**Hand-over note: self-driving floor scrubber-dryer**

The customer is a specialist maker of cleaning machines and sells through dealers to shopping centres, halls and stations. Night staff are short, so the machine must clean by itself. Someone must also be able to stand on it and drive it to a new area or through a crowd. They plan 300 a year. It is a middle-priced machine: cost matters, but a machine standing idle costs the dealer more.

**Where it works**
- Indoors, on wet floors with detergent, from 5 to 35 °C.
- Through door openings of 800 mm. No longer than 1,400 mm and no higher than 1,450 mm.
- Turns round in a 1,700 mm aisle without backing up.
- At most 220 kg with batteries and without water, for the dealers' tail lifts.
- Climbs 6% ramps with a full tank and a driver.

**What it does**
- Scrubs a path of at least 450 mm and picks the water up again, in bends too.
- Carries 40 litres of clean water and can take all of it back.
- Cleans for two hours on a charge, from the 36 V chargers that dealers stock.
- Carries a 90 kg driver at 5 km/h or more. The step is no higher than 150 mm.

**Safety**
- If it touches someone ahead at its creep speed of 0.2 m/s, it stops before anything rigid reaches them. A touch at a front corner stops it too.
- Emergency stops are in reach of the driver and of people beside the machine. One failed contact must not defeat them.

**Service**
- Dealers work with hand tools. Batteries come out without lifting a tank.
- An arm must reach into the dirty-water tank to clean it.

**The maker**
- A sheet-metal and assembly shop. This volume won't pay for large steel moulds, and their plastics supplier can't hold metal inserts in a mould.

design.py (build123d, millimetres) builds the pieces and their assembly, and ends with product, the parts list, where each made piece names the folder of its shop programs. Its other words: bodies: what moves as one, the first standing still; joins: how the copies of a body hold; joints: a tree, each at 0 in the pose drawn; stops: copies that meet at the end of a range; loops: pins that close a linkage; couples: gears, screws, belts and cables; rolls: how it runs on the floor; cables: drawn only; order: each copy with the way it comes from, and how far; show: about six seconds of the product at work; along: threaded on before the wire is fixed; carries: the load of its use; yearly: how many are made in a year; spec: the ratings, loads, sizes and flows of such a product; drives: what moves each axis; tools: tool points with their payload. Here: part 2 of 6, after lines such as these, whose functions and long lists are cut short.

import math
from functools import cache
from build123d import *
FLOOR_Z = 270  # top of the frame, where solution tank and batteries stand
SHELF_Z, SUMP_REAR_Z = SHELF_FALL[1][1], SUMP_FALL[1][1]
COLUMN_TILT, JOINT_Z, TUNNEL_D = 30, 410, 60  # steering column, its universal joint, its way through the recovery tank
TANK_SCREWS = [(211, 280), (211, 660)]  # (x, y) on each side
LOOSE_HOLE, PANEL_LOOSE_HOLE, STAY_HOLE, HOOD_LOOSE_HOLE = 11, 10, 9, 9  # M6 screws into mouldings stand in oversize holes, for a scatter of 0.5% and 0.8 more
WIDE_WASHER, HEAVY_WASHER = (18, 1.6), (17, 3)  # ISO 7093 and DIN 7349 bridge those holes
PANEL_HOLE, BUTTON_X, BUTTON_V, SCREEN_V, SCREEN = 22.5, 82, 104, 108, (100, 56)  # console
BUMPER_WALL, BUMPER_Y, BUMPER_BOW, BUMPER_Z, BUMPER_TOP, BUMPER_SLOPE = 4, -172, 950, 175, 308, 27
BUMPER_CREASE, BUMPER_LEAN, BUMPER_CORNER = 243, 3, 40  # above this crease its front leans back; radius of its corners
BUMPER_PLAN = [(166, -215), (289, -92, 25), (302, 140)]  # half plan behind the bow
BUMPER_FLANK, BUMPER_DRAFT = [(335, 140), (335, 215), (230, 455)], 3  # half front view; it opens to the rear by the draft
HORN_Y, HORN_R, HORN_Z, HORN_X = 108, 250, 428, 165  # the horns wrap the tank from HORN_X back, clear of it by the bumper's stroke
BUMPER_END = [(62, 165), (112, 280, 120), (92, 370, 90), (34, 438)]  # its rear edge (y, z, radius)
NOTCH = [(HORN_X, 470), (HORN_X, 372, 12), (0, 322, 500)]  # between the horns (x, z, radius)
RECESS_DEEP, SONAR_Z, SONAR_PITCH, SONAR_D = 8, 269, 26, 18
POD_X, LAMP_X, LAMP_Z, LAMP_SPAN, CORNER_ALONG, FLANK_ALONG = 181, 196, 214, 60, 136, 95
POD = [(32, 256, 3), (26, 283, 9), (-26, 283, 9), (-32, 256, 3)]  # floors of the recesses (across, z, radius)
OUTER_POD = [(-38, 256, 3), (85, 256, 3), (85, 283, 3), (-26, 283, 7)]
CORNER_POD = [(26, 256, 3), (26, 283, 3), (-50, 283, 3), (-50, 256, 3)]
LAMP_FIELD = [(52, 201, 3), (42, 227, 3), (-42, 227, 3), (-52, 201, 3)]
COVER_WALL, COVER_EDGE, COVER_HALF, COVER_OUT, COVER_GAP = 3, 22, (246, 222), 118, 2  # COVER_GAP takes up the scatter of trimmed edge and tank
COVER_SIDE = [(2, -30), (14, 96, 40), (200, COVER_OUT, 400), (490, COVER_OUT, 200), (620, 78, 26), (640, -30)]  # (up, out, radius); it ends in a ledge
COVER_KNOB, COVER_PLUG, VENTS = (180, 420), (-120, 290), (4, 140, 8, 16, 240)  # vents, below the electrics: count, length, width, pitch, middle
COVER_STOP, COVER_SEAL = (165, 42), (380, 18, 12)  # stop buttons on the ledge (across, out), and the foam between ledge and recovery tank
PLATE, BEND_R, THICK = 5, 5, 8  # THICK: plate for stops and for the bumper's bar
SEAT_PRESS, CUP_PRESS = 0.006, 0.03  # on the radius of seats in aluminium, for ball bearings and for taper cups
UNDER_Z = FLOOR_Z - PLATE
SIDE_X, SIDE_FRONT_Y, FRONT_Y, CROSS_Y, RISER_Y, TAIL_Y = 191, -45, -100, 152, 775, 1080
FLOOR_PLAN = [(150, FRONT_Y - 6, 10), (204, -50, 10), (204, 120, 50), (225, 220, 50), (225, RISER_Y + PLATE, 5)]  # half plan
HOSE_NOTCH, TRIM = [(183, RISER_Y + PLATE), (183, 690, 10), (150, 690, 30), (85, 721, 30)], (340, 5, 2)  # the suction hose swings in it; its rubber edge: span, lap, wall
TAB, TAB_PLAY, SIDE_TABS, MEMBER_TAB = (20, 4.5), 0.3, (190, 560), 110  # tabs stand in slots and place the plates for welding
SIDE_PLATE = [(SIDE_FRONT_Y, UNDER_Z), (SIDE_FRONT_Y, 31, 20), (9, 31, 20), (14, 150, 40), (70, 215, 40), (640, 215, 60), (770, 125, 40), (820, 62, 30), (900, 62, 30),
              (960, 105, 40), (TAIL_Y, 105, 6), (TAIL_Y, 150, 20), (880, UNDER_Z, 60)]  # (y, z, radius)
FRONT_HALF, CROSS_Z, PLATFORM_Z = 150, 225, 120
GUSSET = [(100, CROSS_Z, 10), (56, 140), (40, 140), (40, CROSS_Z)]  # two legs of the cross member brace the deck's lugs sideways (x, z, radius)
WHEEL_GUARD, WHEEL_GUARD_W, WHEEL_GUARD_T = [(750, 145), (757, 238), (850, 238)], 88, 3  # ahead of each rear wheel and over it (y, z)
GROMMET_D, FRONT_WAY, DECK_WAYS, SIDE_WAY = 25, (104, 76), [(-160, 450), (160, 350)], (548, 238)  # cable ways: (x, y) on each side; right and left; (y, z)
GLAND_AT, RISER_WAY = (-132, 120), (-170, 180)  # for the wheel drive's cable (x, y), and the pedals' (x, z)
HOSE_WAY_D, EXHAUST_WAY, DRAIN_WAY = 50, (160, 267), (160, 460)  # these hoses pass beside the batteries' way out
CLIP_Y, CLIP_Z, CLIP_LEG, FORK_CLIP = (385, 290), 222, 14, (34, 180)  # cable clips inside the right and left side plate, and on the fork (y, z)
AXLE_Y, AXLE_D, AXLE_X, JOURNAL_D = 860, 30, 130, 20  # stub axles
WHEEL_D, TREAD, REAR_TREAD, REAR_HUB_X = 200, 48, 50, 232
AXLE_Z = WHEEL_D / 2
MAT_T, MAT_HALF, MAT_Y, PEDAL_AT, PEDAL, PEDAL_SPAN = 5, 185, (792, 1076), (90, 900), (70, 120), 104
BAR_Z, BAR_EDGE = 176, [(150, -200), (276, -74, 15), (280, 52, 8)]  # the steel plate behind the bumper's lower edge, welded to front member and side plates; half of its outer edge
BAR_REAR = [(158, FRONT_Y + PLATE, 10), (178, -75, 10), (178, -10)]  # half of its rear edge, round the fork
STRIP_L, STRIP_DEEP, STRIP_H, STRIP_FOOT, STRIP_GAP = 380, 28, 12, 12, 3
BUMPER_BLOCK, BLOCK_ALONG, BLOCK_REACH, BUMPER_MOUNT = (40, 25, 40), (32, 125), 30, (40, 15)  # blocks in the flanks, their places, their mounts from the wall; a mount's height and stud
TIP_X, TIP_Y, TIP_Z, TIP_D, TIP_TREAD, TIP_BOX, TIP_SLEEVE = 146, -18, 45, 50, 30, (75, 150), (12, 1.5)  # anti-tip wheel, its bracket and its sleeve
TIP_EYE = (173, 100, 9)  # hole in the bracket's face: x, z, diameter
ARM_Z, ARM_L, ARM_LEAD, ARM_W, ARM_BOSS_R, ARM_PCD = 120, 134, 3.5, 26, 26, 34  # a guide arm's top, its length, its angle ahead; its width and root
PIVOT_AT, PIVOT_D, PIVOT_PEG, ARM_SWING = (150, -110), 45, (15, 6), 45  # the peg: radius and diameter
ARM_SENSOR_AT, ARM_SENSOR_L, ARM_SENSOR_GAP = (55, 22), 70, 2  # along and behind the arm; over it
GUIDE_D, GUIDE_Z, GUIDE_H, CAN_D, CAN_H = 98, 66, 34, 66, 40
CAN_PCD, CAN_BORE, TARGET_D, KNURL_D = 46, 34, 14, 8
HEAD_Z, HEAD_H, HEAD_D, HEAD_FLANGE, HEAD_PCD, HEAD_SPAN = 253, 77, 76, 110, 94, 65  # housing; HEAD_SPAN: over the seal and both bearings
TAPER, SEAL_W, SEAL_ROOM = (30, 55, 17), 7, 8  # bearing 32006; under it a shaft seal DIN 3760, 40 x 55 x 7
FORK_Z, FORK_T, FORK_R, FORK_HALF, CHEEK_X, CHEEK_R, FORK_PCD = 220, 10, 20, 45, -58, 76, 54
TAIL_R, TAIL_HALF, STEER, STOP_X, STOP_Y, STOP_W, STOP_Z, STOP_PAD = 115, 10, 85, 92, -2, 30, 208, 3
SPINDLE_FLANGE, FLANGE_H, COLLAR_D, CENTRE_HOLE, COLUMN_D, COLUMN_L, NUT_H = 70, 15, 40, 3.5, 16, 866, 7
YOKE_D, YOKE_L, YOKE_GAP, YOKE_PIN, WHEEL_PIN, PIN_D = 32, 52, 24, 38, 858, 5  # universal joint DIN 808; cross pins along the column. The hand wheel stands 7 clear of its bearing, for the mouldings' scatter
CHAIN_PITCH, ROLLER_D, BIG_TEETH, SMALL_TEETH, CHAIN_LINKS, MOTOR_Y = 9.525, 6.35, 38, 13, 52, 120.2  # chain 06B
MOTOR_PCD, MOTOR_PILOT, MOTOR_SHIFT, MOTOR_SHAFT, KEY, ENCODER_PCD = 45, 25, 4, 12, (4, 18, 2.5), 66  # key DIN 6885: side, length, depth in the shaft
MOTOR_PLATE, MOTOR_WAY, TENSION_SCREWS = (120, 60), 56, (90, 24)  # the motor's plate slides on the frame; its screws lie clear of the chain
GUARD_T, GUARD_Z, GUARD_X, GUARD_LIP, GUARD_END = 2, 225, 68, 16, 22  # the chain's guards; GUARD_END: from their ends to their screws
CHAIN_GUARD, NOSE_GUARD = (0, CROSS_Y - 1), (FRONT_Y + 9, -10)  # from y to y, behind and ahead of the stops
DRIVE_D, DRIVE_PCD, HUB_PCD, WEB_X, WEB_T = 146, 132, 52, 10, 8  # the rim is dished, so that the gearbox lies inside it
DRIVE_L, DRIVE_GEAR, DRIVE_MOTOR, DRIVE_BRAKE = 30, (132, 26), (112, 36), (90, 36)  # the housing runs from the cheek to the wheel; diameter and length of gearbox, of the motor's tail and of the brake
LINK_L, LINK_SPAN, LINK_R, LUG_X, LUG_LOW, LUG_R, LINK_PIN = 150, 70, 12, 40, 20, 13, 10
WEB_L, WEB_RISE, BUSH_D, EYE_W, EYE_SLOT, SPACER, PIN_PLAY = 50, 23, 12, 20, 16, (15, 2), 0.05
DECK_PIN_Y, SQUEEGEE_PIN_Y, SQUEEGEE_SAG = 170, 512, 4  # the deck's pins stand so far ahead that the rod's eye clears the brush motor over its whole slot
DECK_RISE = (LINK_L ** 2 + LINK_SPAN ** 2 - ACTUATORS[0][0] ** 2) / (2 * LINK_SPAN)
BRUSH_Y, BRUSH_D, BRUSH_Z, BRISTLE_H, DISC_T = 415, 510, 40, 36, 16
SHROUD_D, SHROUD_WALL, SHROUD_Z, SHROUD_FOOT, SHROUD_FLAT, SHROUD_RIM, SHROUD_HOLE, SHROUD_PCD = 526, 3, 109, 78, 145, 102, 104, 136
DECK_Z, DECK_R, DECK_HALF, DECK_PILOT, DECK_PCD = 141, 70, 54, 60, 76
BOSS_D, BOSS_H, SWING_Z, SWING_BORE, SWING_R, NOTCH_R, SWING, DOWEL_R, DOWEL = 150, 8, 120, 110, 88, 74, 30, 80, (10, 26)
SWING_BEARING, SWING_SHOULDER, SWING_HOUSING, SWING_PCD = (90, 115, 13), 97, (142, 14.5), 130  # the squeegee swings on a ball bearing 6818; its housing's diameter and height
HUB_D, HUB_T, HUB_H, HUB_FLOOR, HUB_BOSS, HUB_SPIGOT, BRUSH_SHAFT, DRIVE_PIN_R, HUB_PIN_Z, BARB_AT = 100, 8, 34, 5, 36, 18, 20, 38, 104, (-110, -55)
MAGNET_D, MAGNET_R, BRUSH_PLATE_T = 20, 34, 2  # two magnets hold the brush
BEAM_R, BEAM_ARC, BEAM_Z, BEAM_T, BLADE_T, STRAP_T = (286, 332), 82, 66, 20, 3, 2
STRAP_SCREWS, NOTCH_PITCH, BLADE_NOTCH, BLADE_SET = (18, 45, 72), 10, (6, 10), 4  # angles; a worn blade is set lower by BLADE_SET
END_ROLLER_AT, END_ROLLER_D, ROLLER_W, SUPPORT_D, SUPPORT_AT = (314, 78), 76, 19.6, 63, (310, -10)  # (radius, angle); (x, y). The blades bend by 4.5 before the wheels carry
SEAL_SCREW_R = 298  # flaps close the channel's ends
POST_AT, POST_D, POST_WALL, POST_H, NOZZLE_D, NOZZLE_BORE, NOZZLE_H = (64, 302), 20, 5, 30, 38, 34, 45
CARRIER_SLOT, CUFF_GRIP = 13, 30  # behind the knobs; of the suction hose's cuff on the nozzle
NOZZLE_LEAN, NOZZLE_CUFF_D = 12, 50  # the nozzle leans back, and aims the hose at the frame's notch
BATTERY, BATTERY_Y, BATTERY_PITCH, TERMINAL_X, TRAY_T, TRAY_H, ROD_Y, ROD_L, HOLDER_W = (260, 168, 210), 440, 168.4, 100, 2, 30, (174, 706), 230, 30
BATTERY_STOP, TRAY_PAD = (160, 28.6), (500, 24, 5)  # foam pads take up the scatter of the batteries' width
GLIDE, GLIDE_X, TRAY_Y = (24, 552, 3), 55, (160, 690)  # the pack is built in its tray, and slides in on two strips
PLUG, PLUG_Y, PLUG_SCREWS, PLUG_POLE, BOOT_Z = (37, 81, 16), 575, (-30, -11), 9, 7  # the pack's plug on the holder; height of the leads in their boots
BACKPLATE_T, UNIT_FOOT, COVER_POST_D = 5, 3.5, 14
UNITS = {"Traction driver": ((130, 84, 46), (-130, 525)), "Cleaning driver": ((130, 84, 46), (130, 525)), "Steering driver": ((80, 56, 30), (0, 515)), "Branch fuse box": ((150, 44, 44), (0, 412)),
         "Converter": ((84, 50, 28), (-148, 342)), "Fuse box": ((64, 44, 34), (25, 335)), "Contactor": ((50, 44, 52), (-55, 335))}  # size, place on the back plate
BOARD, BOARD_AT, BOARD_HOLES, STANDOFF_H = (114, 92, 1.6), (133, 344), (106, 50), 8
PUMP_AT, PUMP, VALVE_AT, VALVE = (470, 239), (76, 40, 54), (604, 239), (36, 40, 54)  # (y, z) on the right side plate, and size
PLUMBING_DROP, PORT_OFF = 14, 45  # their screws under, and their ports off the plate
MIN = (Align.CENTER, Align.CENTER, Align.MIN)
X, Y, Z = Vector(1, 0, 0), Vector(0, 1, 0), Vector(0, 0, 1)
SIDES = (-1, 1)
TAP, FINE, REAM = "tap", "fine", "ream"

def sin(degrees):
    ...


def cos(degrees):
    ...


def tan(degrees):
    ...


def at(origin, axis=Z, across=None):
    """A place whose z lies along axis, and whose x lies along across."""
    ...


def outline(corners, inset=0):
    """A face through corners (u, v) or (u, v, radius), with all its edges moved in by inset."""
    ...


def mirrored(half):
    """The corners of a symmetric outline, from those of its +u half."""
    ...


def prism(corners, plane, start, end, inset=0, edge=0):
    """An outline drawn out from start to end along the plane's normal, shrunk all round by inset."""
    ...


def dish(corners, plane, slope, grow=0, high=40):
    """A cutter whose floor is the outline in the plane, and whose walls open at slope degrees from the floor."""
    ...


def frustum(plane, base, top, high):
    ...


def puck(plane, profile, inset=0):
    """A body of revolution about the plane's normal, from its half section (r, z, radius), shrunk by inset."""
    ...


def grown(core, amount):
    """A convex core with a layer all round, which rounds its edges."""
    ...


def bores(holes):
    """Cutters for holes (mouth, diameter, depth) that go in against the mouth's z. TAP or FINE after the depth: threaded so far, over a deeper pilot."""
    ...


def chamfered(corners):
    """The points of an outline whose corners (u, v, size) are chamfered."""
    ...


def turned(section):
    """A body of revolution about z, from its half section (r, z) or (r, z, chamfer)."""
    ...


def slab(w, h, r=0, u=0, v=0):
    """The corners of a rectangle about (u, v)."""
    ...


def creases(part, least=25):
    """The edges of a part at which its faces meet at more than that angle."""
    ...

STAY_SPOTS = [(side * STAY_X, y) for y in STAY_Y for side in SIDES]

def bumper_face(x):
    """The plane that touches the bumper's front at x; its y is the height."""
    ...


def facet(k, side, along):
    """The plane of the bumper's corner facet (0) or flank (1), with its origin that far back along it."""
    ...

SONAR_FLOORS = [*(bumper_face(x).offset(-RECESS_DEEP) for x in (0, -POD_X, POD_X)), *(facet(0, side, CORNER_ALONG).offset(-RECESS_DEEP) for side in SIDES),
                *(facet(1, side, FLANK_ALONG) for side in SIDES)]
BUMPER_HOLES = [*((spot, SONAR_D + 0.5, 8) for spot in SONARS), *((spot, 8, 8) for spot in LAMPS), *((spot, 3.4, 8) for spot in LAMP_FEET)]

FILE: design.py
@cache
def bumper_body(w=0):
    """The bumper as a solid, shrunk by w."""
    edge, foot, centre = BUMPER_WALL + 3, BUMPER_Z - 25, BUMPER_Y + BUMPER_BOW
    brow = BUMPER_BOW - (BUMPER_TOP - BUMPER_CREASE) * tan(BUMPER_LEAN)
    cone = [(BUMPER_BOW, foot - 20), (BUMPER_BOW, BUMPER_CREASE), (brow, BUMPER_TOP), (brow - 400, BUMPER_TOP + 400 * tan(BUMPER_SLOPE))]
    with BuildPart() as core:
        with BuildSketch(Plane.XY.offset(foot)):
            add(outline(mirrored(BUMPER_PLAN), edge))
        extrude(amount=400)
        add(puck(Plane((0, centre, 0)), cone, edge), mode=Mode.INTERSECT)
        fillet([corner for corner in creases(core.part, 15) if corner.center().Y < -120 and abs((corner % 0.5).Z) > 0.8], BUMPER_CORNER - edge)
        flanks = [mirrored([(x + way * 300 * tan(BUMPER_DRAFT) - edge, z) for x, z in BUMPER_FLANK]) for way in (1, -1)]
        add(frustum(Plane.XZ.offset(-300), *flanks, 600), mode=Mode.INTERSECT)
    with BuildPart() as body:
        add(grown(core.part, edge - w))
        with Locations((0, HORN_Y, foot + 20)):
            Cylinder(HORN_R - w, HORN_Z - foot, align=MIN)
        recesses = [dish(POD, SONAR_FLOORS[0], 45, w, 20)]
        for k, side in enumerate(SIDES):
            for corners, floor in ((OUTER_POD, SONAR_FLOORS[1 + k]), (CORNER_POD, SONAR_FLOORS[3 + k]), (LAMP_FIELD, bumper_face(side * LAMP_X).offset(-RECESS_DEEP))):
                recesses.append(dish([(side * u, z, r) for u, z, r in corners], floor, 45, w, 12))
        add(recesses, mode=Mode.SUBTRACT)
        fillet(body.edges(Select.NEW), BUMPER_WALL + 2 - w)
    return body.part


def end_plane(side):
    """Beside the bumper's end, and parallel to its other flank."""
    way = -facet(1, -side, 0).z_dir
    return Plane((side * BUMPER_PLAN[1][0], 0, 0), x_dir=Z.cross(way), z_dir=way)


def end_cut(side, rear):
    return [(side * y, *rest) for y, *rest in ((rear, BUMPER_END[0][1]), *BUMPER_END, (rear, BUMPER_END[-1][1]))]


def make_bumper():
    with BuildPart() as bumper:
        add(bumper_body())
        add(bumper_body(BUMPER_WALL), mode=Mode.SUBTRACT)
        add([prism(end_cut(side, 400), end_plane(side), -200, 100) for side in SIDES], mode=Mode.SUBTRACT)
        add(prism(slab(800, 500), Plane.XY, BUMPER_Z, HORN_Z), mode=Mode.INTERSECT)
        add(prism(mirrored(NOTCH), Plane.XZ, 0, 200), mode=Mode.SUBTRACT)
        add(bores(BUMPER_HOLES), mode=Mode.SUBTRACT)
    return bumper.part


COVER_FACE = Plane.XY.offset(COVER_OUT)
COVER_KNOBS = [Location(COVER_FACE) * Pos(side * COVER_KNOB[0], COVER_KNOB[1]) for side in SIDES]


def on_ledge(across, out):
    """A place on the cover's top, looking up."""
    (v0, out0, _), (v1, out1) = COVER_SIDE[-2:]
    return at((across, v0 + (out - out0) * (v1 - v0) / (out1 - out0), out), (0, out0 - out1, v1 - v0), X)


COVER_STOPS, COVER_SOCKET = [on_ledge(side * COVER_STOP[0], COVER_STOP[1]) for side in SIDES], Location(COVER_FACE) * Pos(*COVER_PLUG)
COVER_HOLES = [*((spot, 6.6, 7) for spot in COVER_KNOBS), *((spot, PANEL_HOLE, 7) for spot in (*COVER_STOPS, COVER_SOCKET))]
VENT_SLOTS = [slab(VENTS[1], VENTS[2], 3.5, 0, VENTS[4] + (k - (VENTS[0] - 1) / 2) * VENTS[3]) for k in range(VENTS[0])]


@cache
def cover_body(w=0):
    """The rear cover as a solid, shrunk by w; in the coordinates of the body's rear face."""
    sides = [mirrored([(COVER_HALF[0] - COVER_EDGE - draft, -20), (COVER_HALF[1] - COVER_EDGE - draft, 680)]) for draft in (0, 14)]
    with BuildPart() as core:
        add(prism(COVER_SIDE, Plane.YZ, -300, 300, COVER_EDGE))
        add(frustum(Plane.XY.offset(-10), *sides, 150), mode=Mode.INTERSECT)
    return grown(core.part, COVER_EDGE - w)


def make_rear_cover():
    with BuildPart() as cover:
        add(cover_body())
        add(cover_body(COVER_WALL), mode=Mode.SUBTRACT)
        split(bisect_by=Plane.XY.offset(COVER_GAP))
        add([prism(slot, COVER_FACE, -7, 2) for slot in VENT_SLOTS], mode=Mode.SUBTRACT)
        add(bores(COVER_HOLES), mode=Mode.SUBTRACT)
    return cover.part


def make_cover_seal():
    with BuildPart() as seal:
        with BuildSketch():
            Rectangle(*COVER_SEAL[:2])
        extrude(amount=COVER_SEAL[2])
    return seal.part


# ---------------------------------------------------------------- frame

def strip(path, thickness, radius):
    """The section of a bent sheet: one face runs along the path, the metal lies on its left."""
    points, near, far = [Vector(p) for p in path], [], []
    for k, point in enumerate(points):
        before = (point - points[k - 1] if k else points[1] - point).normalized()
        after = (points[k + 1] - point).normalized() if k + 1 < len(points) else before
        turn = before.cross(after).Z
        other = point + Z.cross(before + after) * (thickness / (1 + before.dot(after)))
        radii = (0, 0) if abs(turn) < 1e-9 else (radius + thickness, radius) if turn > 0 else (radius, radius + thickness)
        near.append((point.X, point.Y, radii[0]))
        far.append((other.X, other.Y, radii[1]))
    return outline(near + far[::-1])


def both(x, *rest):
    return [(side * x, *rest) for side in SIDES]


def circle_of(pcd, count, start=45):
    return list(PolarLocations(pcd / 2, count, start))


def tapped(spots, z, d, depth):
    return [(Pos(0, 0, z) * (spot if isinstance(spot, Location) else Pos(*spot)), d, depth, TAP) for spot in spots]


def tabs(edge, *spots):
    """Tabs that stand out of a plate's edge at that height."""
    return [outline(slab(TAB[0], 2 * TAB[1], 0, u, edge)) for u in spots]


def slots(spots, thickness=PLATE, turn=0):
    """The slots for them; they run along x, unless they are turned."""
    return [Pos(*spot) * Rot(0, 0, turn) * outline(slab(TAB[0] + TAB_PLAY, thickness + TAB_PLAY)) for spot in spots]


def lug_slots(y):
    return slots(both(LUG_X + PLATE / 2, y), turn=90)


FLOOR_OUTLINE = mirrored([*FLOOR_PLAN, *HOSE_NOTCH])
PACK_FEET, TENSION_FEET = both(GLIDE_X, ROD_Y[1]), list(GridLocations(*TENSION_SCREWS, 2, 2))
GUARD_FEET = [spot for front, rear in (CHAIN_GUARD, NOSE_GUARD) for y in (front + GUARD_END, rear - GUARD_END) for spot in both(GUARD_X + GUARD_LIP / 2 + 1, y)]
FLOOR_HOLES = [*tapped(GUARD_FEET, PLATE, 4, PLATE), *tapped(PACK_FEET, PLATE, 8, PLATE), *tapped([GLAND_AT], PLATE, 16, PLATE)]
PLUMBING_FEET = [(y + side * (size[0] / 2 + 6), z - PLUMBING_DROP) for (y, z), size in ((PUMP_AT, PUMP), (VALVE_AT, VALVE)) for side in SIDES]
SIDE_HOLES = tapped([*PLUMBING_FEET, *((y, CLIP_Z + CLIP_LEG) for y in CLIP_Y)], PLATE, 4, PLATE)
PEDAL_FEET = [(x, y + side * PEDAL_SPAN / 2) for x, y in both(*PEDAL_AT) for side in SIDES]
PLATFORM_HOLES = tapped(PEDAL_FEET, PLATFORM_Z, 5, PLATE)
BAR_TOP, BOW_Y, BAR_BOW = BAR_Z + THICK, BUMPER_Y + BUMPER_BOW, BUMPER_BOW - BUMPER_WALL - STRIP_GAP - STRIP_DEEP
BLOCKS = [Location(facet(1, side, along)) * Pos(0, BAR_TOP + BUMPER_MOUNT[0] + BUMPER_BLOCK[1] / 2, -BUMPER_WALL - BUMPER_BLOCK[2] / 2) for along in BLOCK_ALONG for side in SIDES]
BLOCK_HOLES = [(at((0, -BUMPER_BLOCK[1] / 2, BUMPER_BLOCK[2] / 2 - BLOCK_REACH), -Y), 6, BUMPER_MOUNT[1] + 2, TAP)]
BUMPER_MOUNTS = [block * BLOCK_HOLES[0][0] for block in BLOCKS]
MOUNT_FEET = [mount * Pos(0, 0, BUMPER_MOUNT[0] + THICK) for mount in BUMPER_MOUNTS]
ARMS = [Pos(side * PIVOT_AT[0], PIVOT_AT[1], ARM_Z) * Rot(0, 0, 90 - side * (90 + ARM_LEAD)) for side in SIDES]  # x runs out along each guide arm
ARM_SENSOR_SEATS = [arm * Pos(ARM_SENSOR_AT[0], side * ARM_SENSOR_AT[1], BAR_TOP - ARM_Z) for side, arm in zip(SIDES, ARMS)]
BAR_HOLES = [*tapped(ARMS, BAR_TOP - ARM_Z, 8, THICK), *((arm * Pos(PIVOT_PEG[0], 0, BAR_TOP - ARM_Z), PIVOT_PEG[1] + 0.2, THICK) for arm in ARMS), *((seat, 12, THICK, FINE) for seat in ARM_SENSOR_SEATS)]


def make_floor_plate():
    with BuildPart() as plate:
        with BuildSketch():
            add(outline(FLOOR_OUTLINE))
            Circle(HEAD_D / 2 + 0.2, mode=Mode.SUBTRACT)
            with Locations(*circle_of(HEAD_PCD, 4)):
                Circle(4.5, mode=Mode.SUBTRACT)
            with Locations((0, MOTOR_Y)):  # slots, by which the chain is tensioned
                SlotCenterToCenter(MOTOR_SHIFT, MOTOR_WAY, 90, mode=Mode.SUBTRACT)
                with Locations(*TENSION_FEET):
                    SlotCenterToCenter(MOTOR_SHIFT, 6.6, 90, mode=Mode.SUBTRACT)
            with Locations(*(spot for screw in TANK_SCREWS for spot in both(*screw))):
                Circle(LOOSE_HOLE / 2, mode=Mode.SUBTRACT)
            with Locations(*STAY_SPOTS):
                Circle(STAY_HOLE / 2, mode=Mode.SUBTRACT)
            with Locations(*both(*FRONT_WAY), *DECK_WAYS):
                Circle(GROMMET_D / 2, mode=Mode.SUBTRACT)
            with Locations(EXHAUST_WAY, DRAIN_WAY):
                Circle(HOSE_WAY_D / 2, mode=Mode.SUBTRACT)
            add(slots([spot for y in SIDE_TABS for spot in both(SIDE_X + PLATE / 2, y)], turn=90), mode=Mode.SUBTRACT)
            add(slots([spot for y in (FRONT_Y, CROSS_Y) for spot in both(MEMBER_TAB, y + PLATE / 2)]), mode=Mode.SUBTRACT)
            add([*slots(both(STOP_X + STOP_W / 2, STOP_Y - STOP_PAD - THICK / 2), THICK), *lug_slots(DECK_PIN_Y)], mode=Mode.SUBTRACT)
        extrude(amount=PLATE)
        add(bores(FLOOR_HOLES), mode=Mode.SUBTRACT)
    return plate.part


def make_side_plate():
    with BuildPart() as plate:
        with BuildSketch():
            add([outline(SIDE_PLATE), *tabs(UNDER_Z, *SIDE_TABS)])
            for y, z, d in ((AXLE_Y, AXLE_Z, AXLE_D + 0.3), (TIP_Y, TIP_Z, 8.4), (*SIDE_WAY, GROMMET_D)):
                with Locations((y, z)):
                    Circle(d / 2, mode=Mode.SUBTRACT)
        extrude(amount=PLATE)
        add(bores(SIDE_HOLES), mode=Mode.SUBTRACT)
    return plate.part


def make_front_member():
    with BuildPart() as plate:
        with BuildSketch():
            add([outline(mirrored([(FRONT_HALF, UNDER_Z), (FRONT_HALF, BAR_TOP)])), *tabs(UNDER_Z, -MEMBER_TAB, MEMBER_TAB)])
        extrude(amount=PLATE)
    return plate.part


def make_cross_member():
    with BuildPart() as plate:
        with BuildSketch():
            add(outline(mirrored([(SIDE_X - 6, UNDER_Z), (SIDE_X, UNDER_Z - 6), (SIDE_X, CROSS_Z), *GUSSET])))  # corners clear the welds
            add(tabs(UNDER_Z, -MEMBER_TAB, MEMBER_TAB))
        extrude(amount=PLATE)
    return plate.part


def make_platform():
    with BuildPart() as platform:
        with BuildSketch(Plane.YZ):
            add(strip([(RISER_Y, UNDER_Z), (RISER_Y, PLATFORM_Z - PLATE), (TAIL_Y, PLATFORM_Z - PLATE)], PLATE, BEND_R))
        extrude(amount=SIDE_X, both=True)
        add(bores([(at((RISER_WAY[0], RISER_Y, RISER_WAY[1]), -Y), GROMMET_D, PLATE), *PLATFORM_HOLES]), mode=Mode.SUBTRACT)
    return platform.part


MAT_OUTLINE, MAT_HOLES = mirrored([(MAT_HALF, y, 10) for y in MAT_Y]), [slab(PEDAL[0] + 4, PEDAL[1] + 4, 4, *spot) for spot in both(*PEDAL_AT)]


def make_mat():
    with BuildPart() as mat:
        with BuildSketch():
            add(outline(MAT_OUTLINE))
            add([outline(hole) for hole in MAT_HOLES], mode=Mode.SUBTRACT)
        extrude(amount=MAT_T)
    return mat.part


AXLE_L = REAR_HUB_X + REAR_TREAD - 0.5 - AXLE_X
AXLE_SECTION = [(0, 0), (AXLE_D / 2, 0, 1), (AXLE_D / 2, REAR_HUB_X - AXLE_X, 0.5), (JOURNAL_D / 2, REAR_HUB_X - AXLE_X), (JOURNAL_D / 2, AXLE_L, 1), (0, AXLE_L)]  # for bearings 6204
AXLE_HOLES = tapped([(0, 0)], AXLE_L, 8, 17)
AXLE_SPACER_L = REAR_TREAD - 2 * 14
AXLE_SPACER_SECTION = [(10.2, 0, 0.3), (14, 0, 0.3), (14, AXLE_SPACER_L, 0.3), (10.2, AXLE_SPACER_L, 0.3)]


def revolved(section, holes=()):
    """A turned piece: its half section revolved, then its holes."""
    with BuildPart() as piece:
        with BuildSketch(Plane.XZ):
            add(outline(chamfered(section)))
        revolve(axis=Axis.Z)
        if holes:
            add(bores(holes), mode=Mode.SUBTRACT)
    return piece.part


def tube(d, wall, length, holes=()):
    """A sawn length of tube or, with no wall, of bar."""
    with BuildPart() as piece:
        with BuildSketch():
            Circle(d / 2)
            if wall:
                Circle(d / 2 - wall, mode=Mode.SUBTRACT)
        extrude(amount=length)
        if holes:
            add(bores(holes), mode=Mode.SUBTRACT)
    return piece.part


def make_stub_axle():
    return revolved(AXLE_SECTION, AXLE_HOLES)


def make_axle_spacer():
    return revolved(AXLE_SPACER_SECTION)


def make_bumper_bar():
    """A flat plate from corner to corner. Two slots take the side plates' front edges, which bear a hit."""
    slot = [(x, y) for x, ys in ((SIDE_X - TAB_PLAY / 2, (BAR_REAR[-1][1], SIDE_FRONT_Y)), (SIDE_X + PLATE + TAB_PLAY / 2, (SIDE_FRONT_Y, 100))) for y in ys]
    with BuildPart() as bar:
        with BuildSketch(Plane.XY.offset(BAR_Z)):
            with Locations((0, BOW_Y)):
                Circle(BAR_BOW)
            add(outline(mirrored(BAR_EDGE)), mode=Mode.INTERSECT)
            add(outline(mirrored([*BAR_REAR, *slot])), mode=Mode.SUBTRACT)
            with Locations(*((foot.position.X, foot.position.Y) for foot in MOUNT_FEET)):
                Circle(LOOSE_HOLE / 2, mode=Mode.SUBTRACT)  # here the gap to the safety edge is set
        extrude(amount=THICK)
        add(bores(BAR_HOLES), mode=Mode.SUBTRACT)
    return bar.part


def make_wheel_guard():
    with BuildPart() as guard:
        with BuildSketch(Plane.YZ):
            add(strip(WHEEL_GUARD, WHEEL_GUARD_T, BEND_R))
        extrude(amount=WHEEL_GUARD_W)
    return guard.part


def make_bumper_block():
    with BuildPart() as block:
        Box(*BUMPER_BLOCK)
        add(bores(BLOCK_HOLES), mode=Mode.SUBTRACT)
    return block.part


# ---------------------------------------------------------------- front corners

BRACKET_Y, TIP_SLEEVE_L = SIDE_FRONT_Y - PLATE, SIDE_X - TIP_X - PLATE
CAN_FEET = circle_of(CAN_PCD, 3, 0)
CAN_SECTION = [(0, CAN_BORE + 2), (10, CAN_BORE + 2), (10, CAN_BORE), (13 - SEAT_PRESS, CAN_BORE), (13 - SEAT_PRESS, 0, 0.5), (CAN_D / 2, 0, 0.5), (CAN_D / 2, CAN_H, 1.5), (0, CAN_H)]  # for bearings 6000
SENSOR_SEAT = at((-CAN_D / 2, 0, CAN_BORE / 2), -X)
CAN_HOLES = [*((spot * Rot(180, 0, 0), 4, 9, TAP) for spot in CAN_FEET), (SENSOR_SEAT, 8, CAN_D / 2 - 11, FINE)]
ROLLER_FOOT, ROLLER_TOP, JOURNAL_R = GUIDE_Z - ARM_Z, GUIDE_Z + GUIDE_H - ARM_Z, 5.004  # journals k5, for bearings 6000
SHAFT_SECTION = [(0, ROLLER_FOOT), (KNURL_D / 2, ROLLER_FOOT, 0.8), (KNURL_D / 2, ROLLER_TOP), (JOURNAL_R, ROLLER_TOP, 0.3), (JOURNAL_R, 8), (TARGET_D / 2, 8), (TARGET_D / 2, CAN_BORE - 8),
                 (JOURNAL_R, CAN_BORE - 8), (JOURNAL_R, CAN_BORE + 1, 0.8), (0, CAN_BORE + 1)]
SHAFT_HOLES = [(at((TARGET_D / 2, 0, CAN_BORE / 2), X), 5, TARGET_D + 2)]  # the sensor counts its two mouths
ARM_FEET = circle_of(ARM_PCD, 3, 0)
ARM_HOLES = [*((foot, 5.5, THICK) for foot in ARM_FEET), *((Pos(ARM_L, 0) * foot, 4.5, THICK) for foot in CAN_FEET)]


def bracket_holes(side):
    return [(at((side * TIP_EYE[0], BRACKET_Y, TIP_EYE[1]), -Y), TIP_EYE[2], PLATE), (at((side * TIP_X, TIP_Y, TIP_Z), -X * side), 9, PLATE)]


def make_tip_bracket(side=1):
    rear = 2 * TIP_Y - SIDE_FRONT_Y
    with BuildPart() as bracket:
        with BuildSketch(Plane.XY.offset(TIP_BOX[0])):
            add(strip([(TIP_X, rear), (TIP_X, BRACKET_Y), (SIDE_X + PLATE, BRACKET_Y)], PLATE, BEND_R))
        extrude(amount=TIP_BOX[1] - TIP_BOX[0])
        with BuildSketch(Plane.YZ.offset(TIP_X)):  # the cheek
            add(outline([(SIDE_FRONT_Y + 9, TIP_BOX[0]), (SIDE_FRONT_Y + 9, TIP_Z - 14, 16), (rear, TIP_Z - 14, 20), (rear, TIP_BOX[0])]))
        extrude(amount=PLATE)
        add(bores(bracket_holes(1)), mode=Mode.SUBTRACT)
        if side < 0:
            mirror(about=Plane.YZ, mode=Mode.REPLACE)
    return bracket.part

def make_guide_arm():
    """Its origin is the pivot, on its top."""
    with BuildPart() as arm:
        with BuildSketch() as plan:
            Circle(ARM_BOSS_R)
            with Locations((ARM_L / 2, 0)):
                Rectangle(ARM_L, ARM_W)
            with Locations((ARM_L, 0)):
                Circle(CAN_D / 2)
            fillet(plan.vertices().filter_by(lambda v: abs(v.Y) > 1), ARM_W / 2)
            Circle(7.5, mode=Mode.SUBTRACT)
            with Locations((ARM_L, 0)):
                Circle(11, mode=Mode.SUBTRACT)  # its rim holds the bearings in
        extrude(amount=-THICK)
        add(bores(ARM_HOLES), mode=Mode.SUBTRACT)
    return arm.part


def make_tip_sleeve():
    return tube(*TIP_SLEEVE, TIP_SLEEVE_L)


def make_roller_can():
    return revolved(CAN_SECTION, CAN_HOLES)


def make_roller_shaft():
    """Its thin end is knurled for the guide roller."""
    return revolved(SHAFT_SECTION, SHAFT_HOLES)


# ---------------------------------------------------------------- steering

HEAD_STEP, CUP_R = UNDER_Z - HEAD_Z, TAPER[1] / 2 - CUP_PRESS
HEAD_SECTION = [(CUP_R, 0, 0.5), (HEAD_FLANGE / 2, 0, 0.5), (HEAD_FLANGE / 2, HEAD_STEP, 0.5), (HEAD_D / 2, HEAD_STEP), (HEAD_D / 2, HEAD_H, 1), (CUP_R, HEAD_H, 0.5),
                (CUP_R, HEAD_SPAN - TAPER[2]), (24, HEAD_SPAN - TAPER[2]), (24, SEAL_ROOM + TAPER[2]), (CUP_R, SEAL_ROOM + TAPER[2])]
HEAD_HOLES = [*tapped(circle_of(HEAD_PCD, 4), HEAD_STEP, 8, HEAD_STEP), *tapped(circle_of(ENCODER_PCD, 3, 90), HEAD_H, 4, 9)]
THREAD_END, SPINDLE_TOP = HEAD_Z + HEAD_SPAN + NUT_H + 2 - FORK_Z, JOINT_Z - YOKE_GAP - FORK_Z
SPINDLE_THREAD = (THREAD_END, THREAD_END - NUT_H - 4)  # M30 x 1.5
SPINDLE_SECTION = [(0, -6), (15, -6, 1), (15, 0), (SPINDLE_FLANGE / 2, 0, 0.5), (SPINDLE_FLANGE / 2, FLANGE_H, 0.5), (COLLAR_D / 2, FLANGE_H), (COLLAR_D / 2, HEAD_Z + SEAL_ROOM - FORK_Z, 1),
                   (TAPER[0] / 2, HEAD_Z + SEAL_ROOM - FORK_Z), (TAPER[0] / 2, THREAD_END, 1.2), (COLUMN_D / 2, THREAD_END), (COLUMN_D / 2, SPINDLE_TOP, 1),
                   (CENTRE_HOLE * tan(30), SPINDLE_TOP), (0, SPINDLE_TOP - CENTRE_HOLE)]
SPINDLE_HOLES = [*((Pos(0, 0, FLANGE_H) * spot, 9, FLANGE_H + 3) for spot in circle_of(FORK_PCD, 4)), (at((0, COLUMN_D / 2, JOINT_Z - YOKE_PIN - FORK_Z), Y), PIN_D, COLUMN_D + 3)]
COLUMN_HOLES = [(at((COLUMN_D / 2, 0, along - YOKE_GAP), X), PIN_D, COLUMN_D + 3) for along in (YOKE_PIN, WHEEL_PIN)]
CHEEK = Plane((CHEEK_X, 0, AXLE_Z - FORK_Z), x_dir=Y, z_dir=X)  # on the fork, where the wheel drive seats
FORK_HOLES = [*tapped(circle_of(FORK_PCD, 4), 0, 8, FORK_T), *((Location(CHEEK.offset(-FORK_T)) * spot * Rot(180, 0, 0), 6.6, FORK_T + 3) for spot in circle_of(DRIVE_PCD, 4)),
              (at((CHEEK_X - FORK_T, FORK_CLIP[0], FORK_CLIP[1] - CLIP_LEG - FORK_Z), -X), 4, FORK_T, TAP)]
MOTOR_PLATE_HOLES = tapped(TENSION_FEET, PLATE, 6, PLATE)


def make_head_housing():
    return revolved(HEAD_SECTION, HEAD_HOLES)


def make_spindle():
    return revolved(SPINDLE_SECTION, SPINDLE_HOLES)


def make_column():
    return tube(COLUMN_D, 0, COLUMN_L, COLUMN_HOLES)


def make_fork():
    leg = FORK_T + FORK_R + 12
    with BuildPart() as fork:
        with BuildSketch(Plane.XZ):
            add(strip([(0, 0), (CHEEK_X - FORK_T, 0), (CHEEK_X - FORK_T, -leg)], FORK_T, FORK_R))
        extrude(amount=FORK_HALF, both=True)
        with BuildSketch(Plane.XY.offset(-FORK_T)):
            Circle(FORK_HALF)
            split(bisect_by=Plane.YZ)
            add(outline(mirrored([(TAIL_HALF, 0), (TAIL_HALF, TAIL_R, 4)])))  # meets the stops
        extrude(amount=FORK_T)
        with BuildSketch(CHEEK):
            Circle(CHEEK_R)
            add(outline(mirrored([(CHEEK_R, 0), (CHEEK_R - 4, 55, 15), (FORK_HALF, FORK_Z - AXLE_Z - leg)])))
            Circle(DRIVE_MOTOR[0] / 2 + 0.2, mode=Mode.SUBTRACT)
        extrude(amount=-FORK_T)
        add(bores([(Pos(0, 0, 0), 30.3, FORK_T), *FORK_HOLES]), mode=Mode.SUBTRACT)
    return fork.part


def pitch_radius(teeth):
    return CHAIN_PITCH / 2 / sin(180 / teeth)


def toothed(teeth):
    """The face of a sprocket for 06B chain, with a gap on +y."""
    radius, seat, half = pitch_radius(teeth), ROLLER_D / 2 + 0.15, 180 / teeth
    edges = []
    for k in range(teeth):
        def point(x, y, turn=0):
            return Vector(x, y).rotate(Axis.Z, 2 * half * k + turn)
        flank, tip = (seat * sin(68), radius - seat * cos(68)), point(0, radius + 2.3, half)
        lands = [tip.rotate(Axis.Z, way * math.degrees(0.5 / radius)) for way in SIDES]
        edges += [Edge.make_three_point_arc(point(*flank), point(0, radius - seat), point(-flank[0], flank[1])),
                  *Wire.make_polygon([point(-flank[0], flank[1]), *lands, point(*flank, 2 * half)], close=False).edges()]
    return Face(Wire(edges))


def make_chain_wheel():
    with BuildPart() as wheel:
        with BuildSketch():
            add(toothed(BIG_TEETH))
            Circle(COLLAR_D / 2 + 0.1, mode=Mode.SUBTRACT)
            with Locations(*circle_of(FORK_PCD, 4)):
                Circle(4.2, mode=Mode.SUBTRACT)
        extrude(amount=PLATE)
    return wheel.part


def make_motor_plate():
    with BuildPart() as plate:
        with BuildSketch():
            RectangleRounded(*MOTOR_PLATE, 6)
            Circle(MOTOR_PILOT / 2 + 0.1, mode=Mode.SUBTRACT)
            with Locations(*circle_of(MOTOR_PCD, 4)):
                Circle(2.75, mode=Mode.SUBTRACT)
        extrude(amount=PLATE)
        add(bores(MOTOR_PLATE_HOLES), mode=Mode.SUBTRACT)
    return plate.part


def make_stop_plate():
    with BuildPart() as plate:
        with BuildSketch():
            add([outline(mirrored([(STOP_W / 2, UNDER_Z), (STOP_W / 2, STOP_Z, 2)])), *tabs(UNDER_Z, 0)])
        extrude(amount=THICK)
    return plate.part


def make_guard(span, side=1):
    """A quarter of the case round the chain; it comes off sideways, over the fork."""
    lip = UNDER_Z - GUARD_T
    with BuildPart() as guard:
        with BuildSketch(Plane.XZ.offset(-span[1])):
            add(strip([(0.5, GUARD_Z), (GUARD_X, GUARD_Z), (GUARD_X, lip), (GUARD_X + GUARD_LIP, lip)], GUARD_T, GUARD_T))
        extrude(amount=span[1] - span[0])
        Cylinder(SPINDLE_FLANGE / 2 + 3, UNDER_Z, align=MIN, mode=Mode.SUBTRACT)
        add(bores([(Pos(*spot, UNDER_Z), 4.5, GUARD_T) for spot in GUARD_FEET[1::2]]), mode=Mode.SUBTRACT)
        if side < 0:
            mirror(about=Plane.YZ, mode=Mode.REPLACE)
    return guard.part


def make_stop_pad():
    with BuildPart() as pad:
        with BuildSketch():
            add(outline(mirrored([(STOP_W / 2, STOP_Z + 20, 2), (STOP_W / 2, STOP_Z, 2)])))
        extrude(amount=STOP_PAD)
    return pad.part


# ---------------------------------------------------------------- lifts

LINK_X = LUG_X + PLATE + 1.6  # inside of a link's cheeks
CLIP_X = LINK_X + PLATE + 0.5
PIN_HALF = CLIP_X + 4
PIN_SECTION = [(0, -PIN_HALF), ((LINK_PIN - PIN_PLAY) / 2, -PIN_HALF, 0.8), ((LINK_PIN - PIN_PLAY) / 2, PIN_HALF, 0.8), (0, PIN_HALF)]
PIN_GROOVES = [(9.6, -CLIP_X - 1.1, -CLIP_X), (9.6, CLIP_X, CLIP_X + 1.1)]  # for circlips DIN 471
LINK_HOLES = [(at((LINK_X + PLATE, y, 0), X), BUSH_D, 2 * (LINK_X + PLATE) + 3, REAM) for y in (0, LINK_L)]
LUG_HOLES = [(Pos(0, v, PLATE), LINK_PIN, PLATE + 3, REAM) for v in (0, LINK_SPAN)]  # reamed in line, once the lugs are welded on
SPACER_L = LUG_X - EYE_W / 2 - 0.5


def lug(corners, foot):
    with BuildPart() as plate:
        with BuildSketch():
            add([outline(corners), *tabs(foot, 0)])
        extrude(amount=PLATE)
        add(bores(LUG_HOLES), mode=Mode.SUBTRACT)
    return plate.part


def make_lug():
    """Its origin is the lower pin."""
    return lug(mirrored([(LUG_R + 5, -LUG_LOW), (LUG_R, LINK_SPAN + LUG_R, LUG_R)]), -LUG_LOW)


def make_frame_lug():
    top = UNDER_Z - (DECK_Z + PLATE + LUG_LOW - DECK_RISE)
    return lug([(-LUG_R, -LUG_R, LUG_R), (LUG_R, -LUG_R, LUG_R - 2), (2 * LUG_R, top), (-LUG_R, top)], top)


def make_link():
    """A channel with two long cheeks; its origin is the front pin."""
    foot = LINK_R - 1
    with BuildPart() as link:
        with BuildSketch(Plane.XZ.offset(-LINK_L / 2)):
            add(strip([(LINK_X + PLATE, foot), (LINK_X + PLATE, WEB_RISE), (-LINK_X - PLATE, WEB_RISE), (-LINK_X - PLATE, foot)], PLATE, BEND_R))
        extrude(amount=WEB_L / 2, both=True)
        with BuildSketch(Plane.YZ.offset(LINK_X), Plane.YZ.offset(-LINK_X - PLATE)):
            with Locations((LINK_L / 2, 0)):
                SlotCenterToCenter(LINK_L, 2 * LINK_R)
        extrude(amount=PLATE)
        add(bores(LINK_HOLES), mode=Mode.SUBTRACT)
    return link.part


def make_link_pin():
    with BuildPart() as pin:
        add(revolved(PIN_SECTION))
        for d, start, end in PIN_GROOVES:
            add(turned([(d / 2, start), (LINK_PIN, start), (LINK_PIN, end), (d / 2, end)]), mode=Mode.SUBTRACT)
    return pin.part


def make_eye_spacer():
    return tube(*SPACER, SPACER_L)


# ---------------------------------------------------------------- brush deck and squeegee; their origin is on the brush's axis

DECK_LUG_Y = DECK_PIN_Y + math.sqrt(LINK_L ** 2 - DECK_RISE ** 2)
CARRIER_LUG_Y = SQUEEGEE_PIN_Y + math.sqrt(LINK_L ** 2 - SQUEEGEE_SAG ** 2)
DISC_Z = BRUSH_Z + BRISTLE_H + DISC_T
DECK_HOLES = [(Pos(0, -DOWEL_R, PLATE), DOWEL[0], PLATE + 3, REAM)]
NECK_H, NECK_R, SEAT_H, SEAT_R = DECK_Z - SHROUD_Z, SWING_BEARING[0] / 2 + SEAT_PRESS, SWING_Z + PLATE - SHROUD_Z, SWING_BEARING[1] / 2 - SEAT_PRESS
SHIM_T = NECK_H - SEAT_H - SWING_BEARING[2]
BOSS_SECTION = [(22, 0, 0.5), (BOSS_D / 2, 0, 0.5), (BOSS_D / 2, BOSS_H, 0.5), (SWING_SHOULDER / 2, BOSS_H), (SWING_SHOULDER / 2, SEAT_H, 0.5), (NECK_R, SEAT_H), (NECK_R, NECK_H, 0.5),
                (DECK_PILOT / 2, NECK_H), (DECK_PILOT / 2, NECK_H + 2, 0.5), (22, NECK_H + 2, 0.5)]
BOSS_HOLES = [*((Pos(0, 0, NECK_H) * spot, 6.6, NECK_H + 3) for spot in circle_of(DECK_PCD, 4)), *tapped(circle_of(SHROUD_PCD, 4), BOSS_H, 5, BOSS_H)]
HOUSING_SECTION = [(SEAT_R, 0, 0.5), (SWING_HOUSING[0] / 2, 0, 0.5), (SWING_HOUSING[0] / 2, SWING_HOUSING[1], 0.5), (SWING_BORE / 2, SWING_HOUSING[1]), (SWING_BORE / 2, SWING_BEARING[2]), (SEAT_R, SWING_BEARING[2])]
SHIM_SECTION = [(SWING_BEARING[0] / 2 + 0.1, 0, 0.3), (SWING_SHOULDER / 2, 0, 0.3), (SWING_SHOULDER / 2, SHIM_T, 0.3), (SWING_BEARING[0] / 2 + 0.1, SHIM_T, 0.3)]
SWING_FEET = circle_of(SWING_PCD, 6, 0)
HOUSING_HOLES = [(foot * Rot(180, 0, 0), 4, 9, TAP) for foot in SWING_FEET]
HUB_SECTION = [(0, 0.5 - DISC_T), (HUB_SPIGOT / 2, 0.5 - DISC_T, 3), (HUB_SPIGOT / 2, 0), (HUB_D / 2, 0, 0.5), (HUB_D / 2, HUB_T, 0.5), (HUB_BOSS / 2, HUB_T), (HUB_BOSS / 2, HUB_H, 0.5),
               (BRUSH_SHAFT / 2 + 0.02, HUB_H, 0.5), (BRUSH_SHAFT / 2 + 0.02, HUB_FLOOR), (0, HUB_FLOOR)]
LUG_SPOTS, MAGNET_SPOTS = circle_of(2 * DRIVE_PIN_R, 2, 90), circle_of(2 * MAGNET_R, 2, 0)
HUB_HOLES = [(at((HUB_BOSS / 2, 0, HUB_PIN_Z - DISC_Z), X), 6, HUB_BOSS + 3), *tapped(LUG_SPOTS, HUB_T, 6, HUB_T), *((Pos(0, 0, HUB_T) * spot, MAGNET_D, HUB_T + 3) for spot in MAGNET_SPOTS)]
SHROUD_HOLES = [(Pos(0, 0, SHROUD_Z), SHROUD_HOLE, 6), (Pos(*BARB_AT, SHROUD_Z), 12.5, 6), *((Pos(0, 0, SHROUD_Z) * spot, 5.5, 6) for spot in circle_of(SHROUD_PCD, 4))]
NOZZLE_FOOT = -math.ceil(NOZZLE_D / 2 * tan(NOZZLE_LEAN))  # the tube's end before it is mitred
NOZZLE_SECTION = [(NOZZLE_BORE / 2, NOZZLE_FOOT), (NOZZLE_D / 2, NOZZLE_FOOT), (NOZZLE_D / 2, NOZZLE_H, 0.8), (NOZZLE_BORE / 2, NOZZLE_H)]  # for hose of 38 bore
BEAM_MID = sum(BEAM_R) / 2
STRAP_ANGLES = [side * angle for angle in STRAP_SCREWS for side in SIDES]


def on_arc(radius, angle, z, out=1):
    """A place on the squeegee, angle from straight back; its z points away from the brush, or toward it."""
    way = Vector(sin(angle), cos(angle), 0)
    return at(way * radius + Z * z, way * out, Z)


END_ROLLERS = [Pos(on_arc(END_ROLLER_AT[0], side * END_ROLLER_AT[1], 0).position) for side in SIDES]
SUPPORTS = [at((side * SUPPORT_AT[0], SUPPORT_AT[1], BEAM_T / 2), -X * side) for side in SIDES]
BEAM_ENDS = [on_arc(SEAL_SCREW_R, side * BEAM_ARC, BEAM_T / 2) * at((0, 0, 0), Y * side, Z) for side in SIDES]  # on its end faces; x runs out from the brush
POST_HOLES = tapped(both(*POST_AT), BEAM_T, 8, BEAM_T)
BEAM_HOLES = [*((end, 5, 12, TAP) for end in BEAM_ENDS), *((on_arc(radius, angle, BEAM_T / 2, out), 5, 12, TAP) for radius, out in zip(BEAM_R, SIDES) for angle in STRAP_ANGLES),
              *tapped(END_ROLLERS, BEAM_T, 8, BEAM_T), *((spot, 8, 19, TAP) for spot in SUPPORTS)]


def make_deck_plate():
    with BuildPart() as plate:
        with BuildSketch():
            Circle(DECK_R)
            add(outline(mirrored([(DECK_HALF, 0), (DECK_HALF, DECK_LUG_Y - BRUSH_Y - 26, 6)])))
            Circle(DECK_PILOT / 2 + 0.1, mode=Mode.SUBTRACT)
            with Locations(*circle_of(DECK_PCD, 4)):
                Circle(3.3, mode=Mode.SUBTRACT)
            add(lug_slots(DECK_LUG_Y - BRUSH_Y), mode=Mode.SUBTRACT)
        extrude(amount=PLATE)
        add(bores(DECK_HOLES), mode=Mode.SUBTRACT)
    return plate.part


def make_deck_boss():
    return revolved(BOSS_SECTION, BOSS_HOLES)


def make_swing_housing():
    """Its lip and the swing plate hold the bearing's outer ring between them."""
    return revolved(HOUSING_SECTION, HOUSING_HOLES)


def make_swing_shim():
    """Through it the deck plate clamps the bearing's inner ring."""
    return revolved(SHIM_SECTION)


def make_brush_hub():
    return revolved(HUB_SECTION, HUB_HOLES)


def shroud_body(w=0, foot=SHROUD_FOOT):
    rim = SHROUD_D / 2 - 2
    return puck(Plane.XY, [(rim + (SHROUD_RIM - foot + 10) * tan(5), foot - 10), (rim, SHROUD_RIM, 8), (SHROUD_FLAT, SHROUD_Z, 40)], w)


def make_shroud():
    with BuildPart() as shroud:
        add(shroud_body())
        add(shroud_body(SHROUD_WALL), mode=Mode.SUBTRACT)
        split(bisect_by=Plane.XY.offset(SHROUD_FOOT))
        add(bores(SHROUD_HOLES), mode=Mode.SUBTRACT)
    return shroud.part


def make_swing_plate():
    half = SWING + math.degrees(math.asin(DOWEL[0] / 2 / DOWEL_R))  # the notch ends where the dowel meets it
    with BuildPart() as plate:
        with BuildSketch():
            Circle(SWING_R)
            add(outline([(0, 0), *both(120 * sin(half), -120 * cos(half))]), mode=Mode.SUBTRACT)
            Circle(NOTCH_R)
            add(outline(mirrored([(DECK_HALF, 0), (DECK_HALF, SQUEEGEE_PIN_Y - BRUSH_Y + 26, 6)])))
            Circle(SWING_BORE / 2, mode=Mode.SUBTRACT)
            with Locations(*SWING_FEET):
                Circle(2.25, mode=Mode.SUBTRACT)
            add(lug_slots(SQUEEGEE_PIN_Y - BRUSH_Y), mode=Mode.SUBTRACT)
        extrude(amount=PLATE)
    return plate.part


def make_carrier_plate():
    """Its slots are open to the rear: the beam slides out once its knobs are eased, and breaks away when it snags."""
    front, (x, y) = CARRIER_LUG_Y - BRUSH_Y - 26, POST_AT
    with BuildPart() as plate:
        with BuildSketch() as plan:
            add(outline(mirrored([(DECK_HALF, front, 6), (DECK_HALF, y - 34, 10), (x + 18, y - 14, 10), (x + 18, y + CARRIER_SLOT, 6)])))
            for u, v, width in ((0, BEAM_MID, NOZZLE_CUFF_D + 4), *both(x, y, 8.5)):
                with Locations((u, v + CARRIER_SLOT)):
                    SlotCenterToCenter(2 * CARRIER_SLOT, width, 90, mode=Mode.SUBTRACT)
            fillet(plan.vertices().group_by(Axis.Y)[-1].filter_by(lambda v: abs(v.X) < x + 5), 3)
            add(lug_slots(CARRIER_LUG_Y - BRUSH_Y), mode=Mode.SUBTRACT)
        extrude(amount=PLATE)
    return plate.part


def sector(inner, outer, half):
    """A face between two radii, the angle half to each side of +y."""
    arcs = [Edge.make_three_point_arc(*(on_arc(radius, angle, 0).position for angle in (-half, 0, half))) for radius in (inner, outer)]
    return Face(Wire([*arcs, *(Edge.make_line(arcs[0] @ end, arcs[1] @ end) for end in (0, 1))]))


def make_beam():
    (x, y), end = SUPPORT_AT, on_arc(BEAM_R[1], BEAM_ARC, 0).position
    with BuildPart() as beam:
        with BuildSketch():
            add(sector(*BEAM_R, BEAM_ARC))
            for side in SIDES:  # tongues for the support wheels
                add(outline([(side * x, end.Y), (side * x, y - 12, 4), (side * end.X, y - 12, 4), (side * end.X, end.Y)]))
            with Locations((0, BEAM_MID)):
                Circle(NOZZLE_BORE / 2, mode=Mode.SUBTRACT)
        extrude(amount=BEAM_T)
        add(bores(BEAM_HOLES + POST_HOLES), mode=Mode.SUBTRACT)
    return beam.part


BLADE_FOOT = BRUSH_Z - BEAM_Z
BANDS = {"Front blade": (BEAM_R[0] - BLADE_T, BLADE_T, BLADE_FOOT), "Rear blade": (BEAM_R[1], BLADE_T, BLADE_FOOT),
         "Front strap": (BEAM_R[0] - BLADE_T - STRAP_T, STRAP_T, 0), "Rear strap": (BEAM_R[1] + BLADE_T, STRAP_T, 0)}  # inside radius, thickness, lower edge
NOTCH_ANGLES = [side * angle for angle in range(NOTCH_PITCH // 2, BEAM_ARC, NOTCH_PITCH) for side in SIDES]


def make_band(name):
    """A blade, with slots, or its strap; the front blade has notches that let the water in."""
    radius, thickness, foot = BANDS[name]
    with BuildPart() as band:
        with BuildSketch(Plane.XY.offset(foot)):
            add(sector(radius, radius + thickness, BEAM_ARC))
        extrude(amount=BEAM_T - foot, dir=Z)
        with BuildSketch(*(Plane(on_arc(radius, angle, BEAM_T / 2)) for angle in STRAP_ANGLES)):
            if foot:
                SlotCenterPoint((BLADE_SET / 2, 0), (0, 0), 5.5)
            else:
                Circle(2.75)
        extrude(amount=2 * thickness, both=True, mode=Mode.SUBTRACT)
        if name == "Front blade":
            with Locations(*(on_arc(radius, angle, foot) for angle in NOTCH_ANGLES)):
                Box(2 * BLADE_NOTCH[1], BLADE_NOTCH[0], 4 * thickness, mode=Mode.SUBTRACT)
    return band.part


def make_end_seal():
    """Its origin is its screw, on the beam's end."""
    inner, outer, step = (radius - SEAL_SCREW_R for radius in (BEAM_R[0] - BLADE_T, BEAM_R[1] + BLADE_T, SUPPORT_AT[0]))
    low, high = BLADE_FOOT - BEAM_T / 2, BEAM_T / 2
    with BuildPart() as flap:
        with BuildSketch():
            add(outline([(inner, low), (outer, low), (outer, -high), (step, -high), (step, high), (inner, high)]))
            Circle(2.75, mode=Mode.SUBTRACT)
        extrude(amount=BLADE_T)
    return flap.part


def make_nozzle():
    """Its mitred foot is welded onto the beam."""
    with BuildPart() as nozzle:
        add(revolved(NOZZLE_SECTION))
        split(bisect_by=Plane.XY.rotated((NOZZLE_LEAN, 0, 0)))
    return nozzle.part


def make_beam_post():
    return tube(POST_D, POST_WALL, POST_H)


# ---------------------------------------------------------------- batteries, vacuum, electrics

UNIT_FEET = {name: [(u + side * (size[0] / 2 + 5), v) for side in SIDES] for name, (size, (u, v)) in UNITS.items()}
BOARD_FEET = [(spot.position.X, spot.position.Y) for spot in GridLocations(*BOARD_HOLES, 2, 2)]
BACKPLATE_HOLES = [*tapped([spot for feet in UNIT_FEET.values() for spot in feet], BACKPLATE_T, 4, BACKPLATE_T),
                   *tapped([(BOARD_AT[0] + u, BOARD_AT[1] + v) for u, v in BOARD_FEET], BACKPLATE_T, 3, BACKPLATE_T)]
CASE_HALF = BATTERY[0] / 2 - 1  # the cases are narrower than their lids
COVER_POST_L = COVER_OUT - COVER_WALL - BACKPLATE_T
COVER_POST_HOLES = [(Rot(180, 0, 0), 6, 15, TAP), (Pos(0, 0, COVER_POST_L), 6, 15, TAP)]
TRAY_Z = FLOOR_Z + GLIDE[2]
HOLDER_HOLES = tapped([(0, PLUG_Y + y) for y in PLUG_SCREWS], PLATE, 3, PLATE)
STAY_Z = FLOOR_Z + WIDE_WASHER[1]  # each stay stands on a shim, which is chosen so that all four bear and the seam is even
STAY_L = (SHELF_Z - STAY_Z, SUMP_REAR_Z - STAY_Z)


def make_battery_tray():
    half, tongue = CASE_HALF + TRAY_PAD[2] + TRAY_T, ROD_Y[1] + BATTERY_STOP[1] / 2
    with BuildPart() as tray:
        with BuildSketch(Plane.XZ.offset(-TRAY_Y[1])):
            add(strip([(-half, TRAY_H), (-half, 0), (half, 0), (half, TRAY_H)], TRAY_T, TRAY_T))
        extrude(amount=TRAY_Y[1] - TRAY_Y[0])
        with BuildSketch():
            add(outline(mirrored([(BATTERY_STOP[0] / 2, TRAY_Y[1]), (BATTERY_STOP[0] / 2, tongue, 4)])))
        extrude(amount=TRAY_T)
        add(bores([*((Pos(0, y, TRAY_T), 8.2, TRAY_T) for y in ROD_Y), *((Pos(*foot, TRAY_T), 9, TRAY_T) for foot in PACK_FEET)]), mode=Mode.SUBTRACT)
    return tray.part


def make_tray_pad():
    with BuildPart() as pad:
        with BuildSketch():
            Rectangle(*TRAY_PAD[:2])
        extrude(amount=TRAY_PAD[2])
    return pad.part


def make_battery_holder():
    with BuildPart() as bar:
        with BuildSketch():
            with Locations((0, BATTERY_Y)):
                SlotCenterToCenter(ROD_Y[1] - ROD_Y[0], HOLDER_W, 90)
            with Locations(*((0, y) for y in ROD_Y)):
                Circle(4.5, mode=Mode.SUBTRACT)
        extrude(amount=PLATE)
        add(bores(HOLDER_HOLES), mode=Mode.SUBTRACT)
    return bar.part
